**Hand-over after the visit to the hand and foot surgeons**

They want a one-handed bone rongeur: end-cutting forceps that nip off bone spurs, ridges and thin plates of bone. Their present ones tire the hand, and the edges drift out of line. The clinics and their distributor would take 3,000 a year.

What they asked for:

- **Cutting:** edges at least 4 mm long, opening to at least 6 mm. A strong hand squeezes with 300 N at mid-grip. That must give at least 600 N at the edges and leave nothing bent.
- **Closing:** shut, the edges may show no gap over 0.05 mm anywhere along their length.
- **Reach:** the whole of both edges at least 35 mm ahead of the pivot. The middle of the edges sits at least 6 mm to one side of the handles' mid-plane, so that the surgeon can see past the hand.
- **Access:** shut, no more than 15 mm wide from the pivot forward.
- **Hand:** no more than 75 mm across the open handles, and no more than 150 g. It must open fully by itself. Holding it shut empty should take no more than 12 N at mid-grip. It is used with wet gloves, and they want no catch.
- **Tray:** no more than 190 mm long.
- **Life:** 20,000 full squeezes. Between operations it is machine washed, then steam sterilised at 134 °C. It has to pass the corrosion tests of ISO 13402.
- **Repair:** whatever opens the tool must be replaceable with hand tools.

Works cost should stay under €60. We are a surgical instrument maker with a modest tooling budget, which has to be earned back at this volume. Our two bench fitters serve every pattern we make, so hand time is scarce.

The designer's answer:

## What a full squeeze does

The edges need 600 N from a 300 N grip, so the lever ratio must be at least 2. I put the middle of the edges 40.6 mm ahead of the pivot and take mid-grip as 92 mm behind it.

- Force at the edges: 300 × 92 / 40.6 = 680 N
- Force on the pivot: 300 + 680 = 980 N
- Bending moment at the pivot: 300 × 92 = 27,600 N·mm

The edges also stand 7.3 mm out of the handles' mid-plane, so the cut twists each half by 680 × 7.3 = 5.0 N·m. That twist would put the edges out of line, and it decides the joint.

## Choosing the layout

| Question | Options | Decision |
|---|---|---|
| Leverage | Two levers, or a compound linkage | Two levers give 2.27 within the length limit. A linkage adds levers and pivots to pay for and clean. |
| Joint | Lapped halves, or one half passing through the other | In a lap joint the pivot's head must hold the twist: 5,000 / 6.5 mm = 770 N of pull. Wear under the head then tilts the edges. A box joint supports both faces, so it wins despite its hand work. |
| Opening | Coil spring at the pivot, one leaf, or two linked leaves | A coil traps debris at the joint. One leaf takes all the movement and rubs on the other handle. Two leaves share it. |
| Making the halves | Mill from bar, or forge | A block round one half weighs over 600 g, for a finished half of about 56 g. Forging dies serve the €60 aim better. |

## Keeping the edges in line

The female half has a 3.2 mm slot through its 8 mm box, which leaves two cheeks of 2.4 mm. The male's 3.15 mm neck runs between them with 0.05 mm total play. The box is 13 mm wide.

The 2.95 mm pin is welded to both cheeks and turns in the neck's 3 mm bore. It is in double shear: 980 / (2 × 6.8 mm²) = 72 MPa. At the pivot the neck bends at 27,600 / 88 mm³ = 315 MPa, with the bore taken out. The stress peaks at the neck's fillets instead, at an estimated 1,300 MPa.

The slot's ends slant by 28° to clear the swing. The jaw end flares a further 22°, to stay off the neck when a full grip springs the jaws. The male's shoulders stand back from the cheeks, so the edges meet first and form the closing stop.

The tool swings 10.5°, which opens the edges to 2 × 40.6 × sin 5.25° = 7.4 mm. A flat on each cheek's heel then meets a land on the male. The contact force acts 6.6 to 7.4 mm from the pivot and friction acts at 10.2 mm. The stop therefore frees itself up to a friction coefficient of about 0.64.

## Jaws and handles

Each jaw sweeps forward and hooks inward to a 4.8 mm edge, ground to 42° included. Behind the edges is a throat for the chip. About 30 mm ahead of the pivot the jaw is some 3.9 mm thick and 4.7 mm wide. Bending there is 6 × 680 × 10.6 / (4.7 × 3.9²) = about 600 MPa. With twist and the edge facets I estimate 770 MPa.

The handles are half-round and bowed. They are slim near the joint to save mass and up to 12 mm wide in the palm. The slim part, 23 mm behind the pivot, measures 7.9 × 6.3 mm. Taken as a half ellipse, it carries 300 × 69 / 30 mm³ = about 690 MPa.

Stainless 420 at 52 HRC yields at about 1,450 MPa, so both sections hold. Nineteen grooves on each handle, 0.45 mm deep at 3.1 mm pitch, give a wet glove its grip.

## Opening without a catch

Each leaf is 1 mm thick and lies in the hollow of its handle, held by one screw. It leaves the handle about 12 mm ahead of the screw and meets the other leaf 43.5 mm behind the pivot. One leaf has a 2 × 7.5 mm eye. The other has a 1.4 mm tongue with a 4.4 mm head. The head goes through the eye on edge and is then turned back, which locks the two together.

Closing bends each leaf by 43.5 × sin 5.25° = 4.0 mm. Forming them 3.5° further than they sit adds about 2.6 mm, so they still press when open. Over a free length of about 50 mm, the stress when shut is 1.5 × 200,000 × 1 × 6.6 / 50² = 790 MPa. A full squeeze flexes the handles and bends each leaf an estimated 1 mm more, which raises it to about 910 MPa. At 48 HRC the steel yields at about 1,300 MPa, so the leaves should keep their shape; their fatigue life is still to be worked out. 

## How each piece is made

| Piece | Material | Process | What it asks of the shape |
|---|---|---|---|
| Female half | Stainless 420 | Drop forged, milled and slotted soft | Draft, 1 mm of stock on the handle's inner face, round slot corners, cheeks thin enough to bend hot |
| Male half | Stainless 420 | Drop forged and milled; neck ground before joining | Flat, parallel neck faces; 1 mm root fillets |
| Pivot pin | Stainless 420 | Turned, welded in, ground flush | Extra length at both ends to melt into the cheeks |
| Two leaves | Stainless 420, 48 HRC | Laser cut, formed, hardened and tempered | One thickness; eye and webs wider than the strip is thick |
| Two screws | Stainless 304 | Cold headed, slotted, thread rolled | A short run-out under the head |

Laser cutting spares a stamping die that 3,000 pairs of leaves a year would hardly repay. The halves are tempered at 200 °C, so sterilising at 134 °C does not soften them. No finished pieces are bought in. The screws use the common M2.5 × 0.45 thread.

## Getting one half through the other

1. Drift the female's slot open to 12 mm at 750 °C.
2. Cross the halves widely and pass the male's jaw through.
3. Swing the heels over the lands and press the cheeks hot onto the neck, in a press tool with a fixed stop.
4. Ream all three layers in line. Insert the pin and weld each end into its cheek.
5. Harden and temper the pair together, then lap the joint free.
6. Grind the box faces, sharpen both edges together, polish and passivate.
7. Hook the leaves together, lay them between the handles and drive the screws with an offset driver.
8. Oil the joint and make a test cut.

## Check against the brief

| Target | Verdict |
|---|---|
| Edges 4 mm long, opening 6 mm | Met: 4.8 mm and 7.4 mm |
| 600 N at the edges | Not shown yet: 680 N, less about 20 N for the leaves, is 660 N. Joint friction under the full twist has to be measured; if it takes over 60 N, the handles must be longer |
| Nothing bent at 300 N | To be tested. The main sections hold; local peaks at the slot end and neck fillets are estimated at 1,300 MPa |
| Gap of 0.05 mm or less | To be tested; it rests on the press tool's stop, and on lapping and sharpening by hand |
| Edges 35 mm ahead, 6 mm aside | Met: 39 mm at the nearer end; 7.3 mm at the middle |
| 15 mm wide when shut | Met: 13 mm |
| 75 mm across open handles | Met: 68 mm |
| 150 g | Met: 120 g before the joint is thickened, which leaves 30 g for it |
| 190 mm long | Met: about 170 mm |
| Opens fully by itself | To be tested; the leaves still press at the open stop |
| 12 N to hold shut | To be tested; estimated at 8.3 N, and up to 10.5 N with tolerances |
| Wet gloves, no catch | Grip to be tested; there is no catch |
| 20,000 full squeezes | To be tested, leaves included; estimated at 38,000 for the notches |
| Washing, 134 °C steam, ISO 13402 | To be tested |
| Opening parts replaceable | Met, with an offset screwdriver |
| €60 works cost | Not costed. Two plain levers, forged halves and laser-cut leaves serve it. Before release the works cost must be summed, and it must be checked whether 3,000 a year earn back the forging dies and press tool |

The second and third of these weak spots stay open until washing tests show that the joint and the hooked leaves come clean; if they don't, the joint or the hook must be redrawn. The first is cured only in part, and the last not yet:

- Closing the box joint by hand would take scarce fitter time, and its play would vary with the hand. The press tool's fixed stop sets the cheeks instead, and someone other than the fitters runs it. Lapping is still fitters' work, and the final play still depends on it. The hot closing has to be proved on the first forgings; the tool's cost and the lapping time that remains have to be worked out.
- The joint cannot be taken apart, so it must be washed and oiled in place.
- The leaves cannot be unhooked for cleaning until a screw is out.
- Strength has little in reserve: above about 335 N I expect local yielding at the notches. Two hands on hard bone can pass that, and a joint that cracks can leave steel in the wound. A safe reserve is therefore missed. The neck, its fillets and the cheeks must be thickened, by an amount still to be worked out and proved by overload and life tests; it must be checked that the thicker cheeks still open hot far enough for the male's jaw, and the tool gets heavier. The model below doesn't have the thicker joint, which holds up its release.

design.py (build123d, millimetres) builds the pieces and their assembly, and ends with product, the parts list, where each made piece names the folder of its shop programs. Its other words: bodies: what moves as one, the first standing still; joins: how the copies of a body hold; joints: a tree, each at 0 in the pose drawn; holds_by: the pair that keeps a setting, or hand, or load; stops: copies that meet at the end of a range; loops: pins that close a linkage; order: each copy with the way it comes from, and how far; show: about six seconds of the product at work; stands: false if it is held, hung or bolted down; limbs: a latch, tab or flap that bends as part of its piece; yearly: how many are made in a year; spec: the ratings, loads, sizes and flows of such a product; turn: leaves its place by turning.

FILE: design.py
"""Single-action bone cutting forceps with a box joint and two interlocking leaf springs."""
from functools import cache
from math import cos, degrees, radians, sin, tan

from build123d import *


# Each half is drawn shut: pivot at the origin, jaw toward +Y, pivot axis along Z, front toward +Z.
SWING = 10.5  # degrees from shut to open; the edges then stand 7.4 apart
PIVOT_HEIGHT = 126.6
FAR = 150  # beyond every piece

# Box joint
BOX_W, BOX_T = 13, 8
FACE_END = -26  # the flat faces have run out into the handle here
SLOT_T, NECK_T = 3.2, 3.15
SLOT_L, SLOT_ANGLE, SLOT_R = 29, 28, 1.5  # slanted ends that clear the swing
SLOT_FLARE = 22  # the end at the jaw opens by so many degrees, and stays off the neck when a full grip springs the jaws
ROOT_GAP, ROOT_Y, ROOT_R = 0.25, 13.9, 4  # the roots stay apart, so that the edges meet first
JAW_ROOT_Y, JAW_ROOT_R = 12.6, 8
CORNER_Y, HEEL_Y = 10, -10.8  # outer corners of the cheeks, toward the jaw and toward the handle
HEEL_ANGLE, HEEL_L, HEEL_R = 5, 2.4, 3.5  # the flat, and the hollow beside it
HEEL_CHAMFER = 1.2  # inside the hollow, to clear the fillet of the neck
LAND_L, LAND_RUN_OUT, LAND_R, TOOTH_R = 1.2, 0.7, 2.2, 0.5  # the land and its two round ends
SHOULDER_X, SHOULDER_Y, SHOULDER_ANGLE = -1.6, 14.6, 31  # elsewhere the male's shoulders stand back from the cheeks, under a full grip too
RUN_OUT_ANGLE, RUN_OUT_L, NECK_R = 10, 6.5, 1  # their fillets turn the inner corner and fade along the inner face
BORE, PIN_D = 3, 2.95  # the pin is fused into both cheeks and ground flush

# Jaw, from the side
JAW_ANGLE, JAW_REACH, EDGE_DROP = 35, 37.4, -17.3  # the edge lies across that direction: so far along it, so far behind it
BACK_Y, BACK_Z, BACK_R = 4, -5, 77
SCOOP_Y, SCOOP_Z, SCOOP_R = 17.5, 3, 3.5
FRONT_Y, FRONT_R = 21, 29
FACET = 0.5  # along both outer edges

# Jaw, from the front
TAPER_FROM, TAPER_R = 18, 100
NOSE_W, NOSE_DROP, NOSE_ANGLE, NOSE_R = 5.5, 2, 23, 3.5
BEVEL_ANGLE = 10  # ground; 42 degrees included at the edge
HOOK_ANGLE, HOOK_R = 52, 5
THROAT, THROAT_Y, THROAT_R = 2.2, 30.5, 10
THROAT_END, THROAT_RUN_OUT, HOOK_FROM, HOOK_RUN_OUT = 36, 2.2, 25, 3.2  # the cuts of throat and hook overlap

# Handle
HANDLE_ANGLE, HANDLE_STRAIGHT, HANDLE_R, HANDLE_BOW = 14, 66, 90, 35
FLANK_END, FLANK_ANGLE, FLANK_R = -14, 18, 10  # where the flank of the box turns into the back of the handle
HANDLE_STOCK, DRAFT = 1, 6  # forged onto the inner face and milled off
HANDLE_ROWS = [  # along the inner face, width, depth, squareness
    (-3, 10.4, 7.6, 1), (1, 9.8, 7.3, 0.9), (5, 8.7, 6.6, 0.45), (9, 7.9, 6.3, 0.3), (14, 7.8, 6.2, 0.25),
    (21, 7.9, 6.2, 0.2), (31, 8.5, 6.1, 0.1), (42, 9.1, 6, 0), (53, 9.8, 6, 0), (63, 10.5, 6, 0),
    (73, 11.2, 5.9, 0), (83, 11.8, 5.7, 0), (93, 12, 5.5, 0), (102, 11.5, 4.9, 0), (108, 10.2, 4.2, 0),
    (112.5, 7.9, 3.2, 0), (115.3, 5.2, 2.2, 0), (116.6, 3, 1.5, 0), (117, 1.6, 1.1, 0)]
GROOVES, GROOVE_Y, GROOVE_PITCH = 19, -64.5, 3.1
GROOVE_R, GROOVE_DEPTH = 1, 0.45
GROOVE_WRAP, GROOVE_SWEEP = 9, 70  # each wraps round the back on that radius, through that angle

# Leaves
LEAF_T, LEAF_W, LEAF_TIP_W, LEAF_HOLE = 1, 6.5, 4.4, 2.7
TAIL_L, TAIL_R = 17, 0.7
LEAF_TRIM = 0.15  # the outline ends so far inside the bent strip
SEAT_ANGLE, SEAT_FLAT = 7, 1.2  # the leaf lies on the handle so far ahead of its screw
LEAF_ANGLE, LEAF_R = 31, 50
FREE_FROM = 19  # and bends from here on
PRELOAD = 3.5  # degrees by which that bend is formed further than it sits, for 8.3 N at mid-grip when shut
TIP_RUN, TIP_ANGLE, TIP_R, TIP_L = 1, 16, 12, 5.5
EYE_W, EYE_L, EYE_R = 2, 7.5, 0.3
TONGUE_W, TONGUE_L = 1.4, 6

# Screws
THREAD_D, THREAD_PITCH, SCREW_L = 2.5, 0.45, 3.2  # M2.5
TAP_DRILL, TAP_DEPTH, DRILL_DEPTH = 2.05, 3.6, 4.3  # blind; the tap goes three pitches past the screw
SHANK_D, SHANK_L = 2.2, 0.5  # where the rolled thread runs out
HEAD_D, HEAD_H, HEAD_R = 4.4, 2.2, 1.7
DRIVE_W, DRIVE_DEPTH, DRIVE_ANGLE = 0.6, 1.1, 20

# Use
GRIP_Y, GRIP_N = -92, 300  # middle of the grip; a strong hand


def heading(angle):
    """Unit vector that leans from +Y toward +X."""
    return Vector(sin(radians(angle)), cos(radians(angle)))


ROOT = Vector(ROOT_GAP, ROOT_Y)
CORNER, HEEL = Vector(-BOX_W / 2, CORNER_Y), Vector(BOX_W / 2, HEEL_Y)
HEEL_FLAT = heading(HEEL_ANGLE - 90)
BOW_START = -ROOT - heading(HANDLE_ANGLE) * HANDLE_STRAIGHT
BOW_CENTRE = BOW_START + heading(HANDLE_ANGLE + 90) * HANDLE_R
SEAT = BOW_CENTRE - Vector(HANDLE_R, 0)  # the screw sits at the deepest point of the bow
HOOK_PLANE = Plane.XY.rotated((JAW_ANGLE, 0, 0))
EDGE = HOOK_PLANE.from_local_coords((0, JAW_REACH, EDGE_DROP))  # middle of the cutting edge
SLOT_PLANE = Plane.YZ.rotated((0, 0, -SLOT_ANGLE))


def across_handle(along):
    """The plane across the handle, with x toward its back."""
    out = heading(HANDLE_ANGLE - 90 - degrees(max(along - HANDLE_STRAIGHT, 0) / HANDLE_R))
    origin = BOW_CENTRE + out * HANDLE_R + heading(HANDLE_ANGLE) * max(HANDLE_STRAIGHT - along, 0)
    return Plane(origin, x_dir=out, z_dir=out.cross(Vector(0, 0, 1)))


@cache
def forged_handle():
    """The half-round handle, with stock and draft on its inner face."""
    with BuildPart() as handle:
        for along, width, depth, square in HANDLE_ROWS:
            shape = [(0, 0.9), (0.8 + 0.3 * square, 1.25), (1.2 - 0.15 * square, 0.3 + 1.2 * square)]  # half round to square
            poles = [(x * (depth + HANDLE_STOCK) - HANDLE_STOCK, y * width / 2) for x, y in shape]
            with BuildSketch(across_handle(along)):
                with BuildLine():
                    back = Bezier(*poles, *[(x, -y) for x, y in reversed(poles)])
                    Polyline(back @ 1, (-HANDLE_STOCK - width / 2 * tan(radians(DRAFT)), 0), back @ 0)
                make_face()
        loft()
    return handle.part


def plan_outline(inside_r=THROAT_RUN_OUT):
    """A half from the front: inner face of the handle, shoulders, throat and flank."""
    flank = Vector(-BOX_W / 2, FLANK_END)
    points, radii = zip(
        (BOW_START, 0), (-ROOT, max(ROOT_R, inside_r)), (HEEL + HEEL_FLAT * HEEL_L, max(HEEL_R, inside_r)), (HEEL, 0), ((BOX_W / 2, FAR), 0),
        ((-BOX_W / 2, FAR), 0), ((-BOX_W / 2, THROAT_END), 0), ((THROAT, THROAT_END), inside_r), ((THROAT, THROAT_Y), THROAT_R),
        ((ROOT_GAP, JAW_ROOT_Y), JAW_ROOT_R), (CORNER, 0), (flank, FLANK_R), (flank - heading(FLANK_ANGLE) * FAR, 0))
    with BuildSketch() as plan:
        with BuildLine():
            FilletPolyline(*points, radius=radii[1:-1])
            bow = CenterArc(BOW_CENTRE, HANDLE_R, 180 - HANDLE_ANGLE, HANDLE_BOW)
            Line(bow @ 1, points[-1])
        make_face()
    return plan.face()


def hollow_centre():
    """Centre of the hollow beside the heel."""
    return plan_outline().edges().filter_by(GeomType.CIRCLE).sort_by_distance(HEEL)[0].arc_center


def side_outline():
    """The head from the side, before its faces are cut: the scoop and the sweep of the jaw."""
    with BuildSketch() as side:
        with BuildLine():
            scoop = JernArc((SCOOP_Y, SCOOP_Z), (-1, 0), SCOOP_R, -75)
            front = JernArc((FRONT_Y, SCOOP_Z), (1, 0), FRONT_R, 50)
            back = JernArc((BACK_Y, BACK_Z), (1, 0), BACK_R, 34)
            Line(scoop @ 0, front @ 0)
            Line(front @ 1, back @ 1)
            Polyline(scoop @ 1, (FACE_END, BOX_T), (FACE_END, -BOX_T), back @ 0)
        make_face()
    return side.face()


def nose_outline():
    """The outside of the jaw, seen along its edge: tapered flank and round nose."""
    nose = Vector(NOSE_W, JAW_REACH - NOSE_DROP)
    points, radii = zip(
        ((BOX_W / 2, -FAR), 0), ((BOX_W / 2, TAPER_FROM), TAPER_R), (nose, NOSE_R),
        (nose + heading(NOSE_ANGLE - 90) * BOX_W / 2, 0), ((-BOX_W, JAW_REACH), 0), ((-BOX_W, -FAR), 0))
    with BuildSketch() as outside:
        with BuildLine():
            FilletPolyline(*points, radius=radii, close=True)
        make_face()
    return outside.face()


def hook_outline(bevel=BEVEL_ANGLE):
    """What is cut from the jaw, seen along its edge: the hollow of the hook and the ground bevel."""
    edge = Vector(0, JAW_REACH)
    points, radii = zip(
        ((-BOX_W, HOOK_FROM), 0), ((THROAT, HOOK_FROM), HOOK_RUN_OUT), ((THROAT, JAW_REACH - THROAT * tan(radians(HOOK_ANGLE))), HOOK_R),
        (edge, 0), (edge + heading(90 + bevel) * BOX_W, 0), ((-BOX_W, FAR), 0))
    with BuildSketch() as hook:
        with BuildLine():
            FilletPolyline(*points, radius=radii, close=True)
        make_face()
    return hook.face()


@cache
def rough_head():
    """Box and jaw, shaped from the side and the outside only."""
    with BuildPart() as head:
        with BuildSketch(Plane.YZ):
            add(side_outline())
        extrude(amount=BOX_W / 2 + 1, both=True)
        with BuildSketch(HOOK_PLANE):
            add(nose_outline())
        extrude(amount=FAR, both=True, mode=Mode.INTERSECT)
    return head.part


def facet_edges(head):
    """The edges where the outside of the jaw meets its front and its back."""
    return [edge for edge in head.edges() if edge.geom_type != GeomType.LINE and edge.center().X > 0]


@cache
def groove_floors():
    """The deepest point of each grip groove."""
    rays = [Axis((0, GROOVE_Y - k * GROOVE_PITCH, 0), (-1, 0, 0)) for k in range(GROOVES)]
    return [forged_handle().find_intersection_points(ray)[-1][0] + Vector(GROOVE_DEPTH, 0) for ray in rays]


@cache
def lever():
    """What the two halves share, with the jaw on +X and the handle on -X."""
    with BuildPart() as half:
        add(rough_head())
        chamfer(facet_edges(half.part), FACET)
        split(bisect_by=across_handle(0), keep=Keep.TOP)
        add(forged_handle())
        with BuildSketch():
            add(plan_outline())
        extrude(amount=FAR, both=True, mode=Mode.INTERSECT)
        with BuildSketch(HOOK_PLANE):
            add(hook_outline())
        extrude(amount=FAR, both=True, mode=Mode.SUBTRACT)
        with Locations((0, FACE_END, BOX_T), (0, FACE_END, -BOX_T)):  # faces of the box
            Box(3 * BOX_W, FRONT_Y - FACE_END, BOX_T, align=(Align.CENTER, Align.MIN, Align.CENTER), mode=Mode.SUBTRACT)
        with Locations(*[floor + Vector(GROOVE_WRAP, 0) for floor in groove_floors()]):
            Torus(GROOVE_WRAP + GROOVE_R, GROOVE_R, major_angle=GROOVE_SWEEP, align=None,
                  rotation=(90, 0, 180 - GROOVE_SWEEP / 2), mode=Mode.SUBTRACT)
        with Locations(Pos(SEAT) * Plane.YZ.location):
            CounterBoreHole(TAP_DRILL / 2, THREAD_D / 2, TAP_DEPTH, DRILL_DEPTH)
        Hole(BORE / 2)
    return half.part


def make_female_half():
    """The slot is cut to size; its cheeks are opened hot for the male, and closed back to this shape."""
    with BuildPart() as female:
        add(lever())
        with BuildSketch(SLOT_PLANE) as slot:
            RectangleRounded(SLOT_L, SLOT_T, SLOT_R)
        extrude(amount=BOX_W, both=True, mode=Mode.SUBTRACT)
        extrude(slot.sketch, amount=BOX_W, dir=heading(SLOT_ANGLE + SLOT_FLARE - 90), mode=Mode.SUBTRACT)
        with Locations(hollow_centre()), Locations(Plane.XY.offset(SLOT_T / 2), Plane.YX.offset(SLOT_T / 2)):
            Cone(HEEL_R + HEEL_CHAMFER, 0, HEEL_R + HEEL_CHAMFER, align=(Align.CENTER, Align.CENTER, Align.MIN), mode=Mode.SUBTRACT)
    return female.part


def neck_outline():
    """What is cut from both faces of the male to leave its neck: a clear shoulder at the jaw, and the land at the handle."""
    touch, land = HEEL.rotate(Axis.Z, -SWING), HEEL_FLAT.rotate(Axis.Z, -SWING)
    outer, inner = touch - land * LAND_RUN_OUT, Vector(SHOULDER_X, SHOULDER_Y)
    fade = inner + heading(RUN_OUT_ANGLE) * RUN_OUT_L
    points, radii = zip(
        (inner - heading(90 - SHOULDER_ANGLE) * BOX_W, 0), (inner, NECK_R), (fade, 0), (fade + (BOX_W, 0), 0),
        (outer + heading(90 - SWING) * BOX_W, 0), (outer, LAND_R), (touch + land * LAND_L, TOOTH_R),
        (-inner, NECK_R), (-fade, 0), (-fade - (BOX_W, 0), 0))
    with BuildSketch() as neck:
        with BuildLine():
            FilletPolyline(*points, radius=radii, close=True)
        make_face()
    return neck.face()


def make_male_half():
    with BuildPart() as recess:
        with BuildSketch(Plane.XY.offset(NECK_T / 2)):
            add(neck_outline())
        extrude(amount=BOX_T, dir=(0, 0, 1))
        fillet(recess.edges().group_by(Axis.Z)[0], NECK_R)
    with BuildPart() as male:
        add(lever().mirror(Plane.YZ))
        add([recess.part, recess.part.mirror(Plane.XY)], mode=Mode.SUBTRACT)
    return male.part


def make_pivot_pin():
    with BuildPart() as pin:
        Cylinder(PIN_D / 2, BOX_T)
    return pin.part


def leaf_line():
    """The middle of the strip from tail to tip, about the screw's seat; and where the two leaves cross."""
    seat_r = HANDLE_R - LEAF_T / 2
    tail = degrees(TAIL_L / seat_r)
    with BuildLine() as line:
        seat = CenterArc((HANDLE_R, 0), seat_r, 180 + tail, -tail - SEAT_ANGLE)
        flat = PolarLine(seat @ 1, SEAT_FLAT, direction=seat % 1)
        rise = JernArc(flat @ 1, flat % 1, LEAF_R, SEAT_ANGLE - LEAF_ANGLE)
        crossing = Axis(rise @ 1, rise % 1).intersect(Axis(-SEAT, heading(-SWING / 2)))
        arm = Line(rise @ 1, crossing + heading(LEAF_ANGLE) * TIP_RUN)
        turn = JernArc(arm @ 1, arm % 1, TIP_R, TIP_ANGLE)
        PolarLine(turn @ 1, TIP_L, direction=turn % 1)
    return line.wire(), crossing


LEAF_LINE, CROSSING = leaf_line()
CROSS_PLANE = Plane(CROSSING, x_dir=heading(LEAF_ANGLE), z_dir=heading(LEAF_ANGLE + 90))
NEST = LEAF_T / 2 / tan(radians(LEAF_ANGLE + SWING / 2))  # the eye and the tongue begin so far before the crossing


def leaf_outline(tail, crossing, tip):
    """The strip about its screw hole: pointed tail, taper and round tip."""
    with BuildSketch() as outline:
        with BuildLine():
            point = CenterArc((tail + TAIL_R, 0), TAIL_R, 180, -74)
            TangentArc((0, LEAF_W / 2), point @ 1, tangent=(-1, 0))
            end = CenterArc((tip - LEAF_TIP_W / 2, 0), LEAF_TIP_W / 2, 90, -90)
            Polyline((0, LEAF_W / 2), (crossing, LEAF_TIP_W / 2), end @ 0)
            mirror(about=Plane.XZ)
        make_face()
        Circle(LEAF_HOLE / 2, mode=Mode.SUBTRACT)
    return outline.face()


def eye_outline():
    """The slot of the left leaf, about the crossing."""
    with BuildSketch() as eye, Locations((EYE_L / 2 - NEST, 0)):
        RectangleRounded(EYE_L, EYE_W, EYE_R)
    return eye.sketch


def notch_outline():
    """The two notches that leave the tongue and its head, about the crossing."""
    with BuildSketch() as notches, Locations((TONGUE_L / 2 - NEST, 0)), GridLocations(0, TONGUE_W + LEAF_W, 1, 2):
        RectangleRounded(TONGUE_L, LEAF_W, EYE_R)
    return notches.sketch


def leaf(cut_out):
    with BuildPart() as spring:
        with BuildSketch():
            trace(LEAF_LINE, LEAF_T)
        extrude(amount=LEAF_W, both=True)
        with BuildSketch(Plane.YZ):
            add(leaf_outline((LEAF_LINE @ 0).Y + LEAF_TRIM, CROSSING.Y, (LEAF_LINE @ 1).Y - LEAF_TRIM))
        extrude(amount=FAR, both=True, mode=Mode.INTERSECT)
        with BuildSketch(CROSS_PLANE):
            add(cut_out)
        extrude(amount=LEAF_W, both=True, mode=Mode.SUBTRACT)
    return spring.part


def make_slotted_leaf():
    return leaf(eye_outline())


def make_tongued_leaf():
    return leaf(notch_outline())


def make_spring_screw():
    with BuildPart() as screw:
        Cylinder(HEAD_D / 2, HEAD_H, align=(Align.CENTER, Align.CENTER, Align.MIN))
        fillet(screw.edges().sort_by(Axis.Z)[-1], HEAD_R)
        Cylinder(SHANK_D / 2, SHANK_L, align=(Align.CENTER, Align.CENTER, Align.MAX))
        with Locations((0, 0, -SHANK_L)):
            Cylinder(THREAD_D / 2, SCREW_L - SHANK_L, align=(Align.CENTER, Align.CENTER, Align.MAX))
        with Locations((0, 0, HEAD_H)):
            Box(2 * HEAD_D, DRIVE_W, 2 * DRIVE_DEPTH, mode=Mode.SUBTRACT)
    return screw.part


UPRIGHT = Pos(0, 0, PIVOT_HEIGHT) * Rot(90, 0, 0)
FEMALE, MALE = UPRIGHT * Rot(0, 0, -SWING / 2), UPRIGHT * Rot(0, 0, SWING / 2)
LEFT_SEAT, RIGHT_SEAT = FEMALE * Pos(SEAT), MALE * Rot(0, 180, 0) * Pos(SEAT)
ON_LEAF = Pos(LEAF_T, 0, 0) * Rot(0, 90, 0) * Rot(0, 0, 90 + DRIVE_ANGLE)
EYE = LEFT_SEAT * CROSS_PLANE.location
LEAF_ROOT = LEAF_LINE.position_at(TAIL_L + FREE_FROM, PositionMode.LENGTH)


def spot(place, *point):
    return (place * Pos(*point)).position


def way(place, *move):
    return spot(place, *move) - place.position


def tapped(side):
    mouth = Vector(side * SEAT.X, SEAT.Y)
    return {"male": False, "d": THREAD_D, "pitch": THREAD_PITCH, "from": mouth, "to": mouth - (side * TAP_DEPTH, 0)}


if __name__ == "__main__":
    screw = make_spring_screw()
    assembly = Compound(children=[
        FEMALE * make_female_half(),  # Female half-1
        MALE * make_male_half(),  # Male half-1
        UPRIGHT * make_pivot_pin(),  # Pivot pin-1
        LEFT_SEAT * make_slotted_leaf(),  # Slotted leaf-1
        RIGHT_SEAT * make_tongued_leaf(),  # Tongued leaf-1
        *[seat * ON_LEAF * screw for seat in (LEFT_SEAT, RIGHT_SEAT)],  # Spring screw
    ])

STEEL = {"material": "stainless steel 420", "finish": "stainless steel"}
PIVOT = {"at": UPRIGHT.position, "axis": [0, 1, 0]}
product = {
    "name": "Bone cutting forceps",
    "yearly": 3000,
    "pieces": {
        # Halves and pin are joined soft, then hardened through to 52 HRC, ground, sharpened and polished as one.
        "Female half": {"folder": "female_half", **STEEL, "threads": [tapped(1)]},
        "Male half": {"folder": "male_half", **STEEL, "threads": [tapped(-1)]},
        "Pivot pin": {"folder": "pivot_pin", **STEEL},
        "Slotted leaf": {"folder": "slotted_leaf", **STEEL},
        "Tongued leaf": {"folder": "tongued_leaf", **STEEL},
        "Spring screw": {"folder": "spring_screw", "material": "stainless steel 304", "finish": "stainless steel",
                         "threads": [{"male": True, "d": THREAD_D, "pitch": THREAD_PITCH, "from": [0, 0, -SHANK_L], "to": [0, 0, -SCREW_L]}]},
    },
    "bodies": {"female": ["Female half-1", "Pivot pin-1", "Slotted leaf-1", "Spring screw-1"],
               "male": ["Male half-1", "Tongued leaf-1", "Spring screw-2"]},
    "joins": [["Pivot pin-1", "Female half-1", "weld"]],  # TIG, each end into its cheek; the neck stays free
    "joints": [{"name": "squeeze", "type": "hinge", "on": "female", "moves": "male", **PIVOT, "range": [0, SWING], "holds_by": "hand"}],
    # Open, the heels of the cheeks meet the lands at the male's handle; shut, the edges meet.
    "stops": [{"joint": "squeeze", "at": at, "between": ["Male half-1", "Female half-1"]} for at in (0, SWING)],
    "limbs": [{"name": name, "of": copy, "box": [[0, LEAF_ROOT.Y, -LEAF_W], [FAR, FAR, LEAF_W]],
               "at": spot(seat, LEAF_ROOT), "axis": way(seat, 0, 0, 1), "range": [0, 6.5]}
              for name, copy, seat in (("left leaf", "Slotted leaf-1", LEFT_SEAT), ("right leaf", "Tongued leaf-1", RIGHT_SEAT))],
    # There is no pin: the shoulders of the tongue rock in the end of the eye, held there by the preload
    "loops": [{"between": ["left leaf", "right leaf"], "at": spot(EYE, -NEST, 0, LEAF_T / 2), "axis": [0, 1, 0]}],

    "order": [
        {"put": ["Male half-1"]},
        # The slot is drifted open at 750 C, to 12 wide. Crossed wide, it follows the curve of the male's jaw.
        # Half closed, the heels are swung over the lands; then the cheeks are pressed back hot onto the neck, and all three layers reamed in line.
        {"put": ["Female half-1"], "turn": {**PIVOT, "angle": 70},
         "path": [way(MALE, *move) for move in ((-1.5, 6, 0), (0, 18, 0.5), (0, 9, 3.25), (0, 25, 1.25))]},
        {"put": ["Pivot pin-1"], "from": [0, -1, 0], "travel": 12},
        # The head of the tongue goes through the eye on edge, and is turned back.
        {"group": "leaves", "steps": [
            {"put": ["Slotted leaf-1"]},
            {"put": ["Tongued leaf-1"], "turn": {"at": spot(EYE, 0.2, 0.2, 0), "axis": way(EYE, 0, 0, 1), "angle": 90},
             "path": [way(EYE, *move) for move in ((2, 0, 0), (0, -1.25, 3), (0, -6.5, 10))]}]},
        {"put": ["@leaves"], "from": [0, -1, 0], "travel": 15},
        # The leaves are sprung in, and the screws turned with an offset driver, since the other handle stands behind each.
        {"put": ["Spring screw-1"], "from": way(LEFT_SEAT, 1, 0, 0), "travel": 6},
        {"put": ["Spring screw-2"], "from": way(RIGHT_SEAT, 1, 0, 0), "travel": 6}],
    "show": [{"move": {"squeeze": at}, "seconds": seconds} for at, seconds in ((SWING, 2), (0, 1.5), (SWING, 1.2), (0, 1.2))],
    "stands": False,

    # A strong hand on both handles, and the bone's answer on both edges.
    "spec": {"size": [68, None, 170], "grams": 120, "loads": [
        load for copy, place, side in (("Female half-1", FEMALE, 1), ("Male half-1", MALE, -1)) for load in (
            {"on": copy, "newtons": GRIP_N, "way": [side, 0, 0], "at": spot(place, side * SEAT.X, GRIP_Y, 0)},
            {"on": copy, "newtons": round(GRIP_N * -GRIP_Y / EDGE.Y), "way": [side, 0, 0], "at": spot(place, EDGE)})]},
}
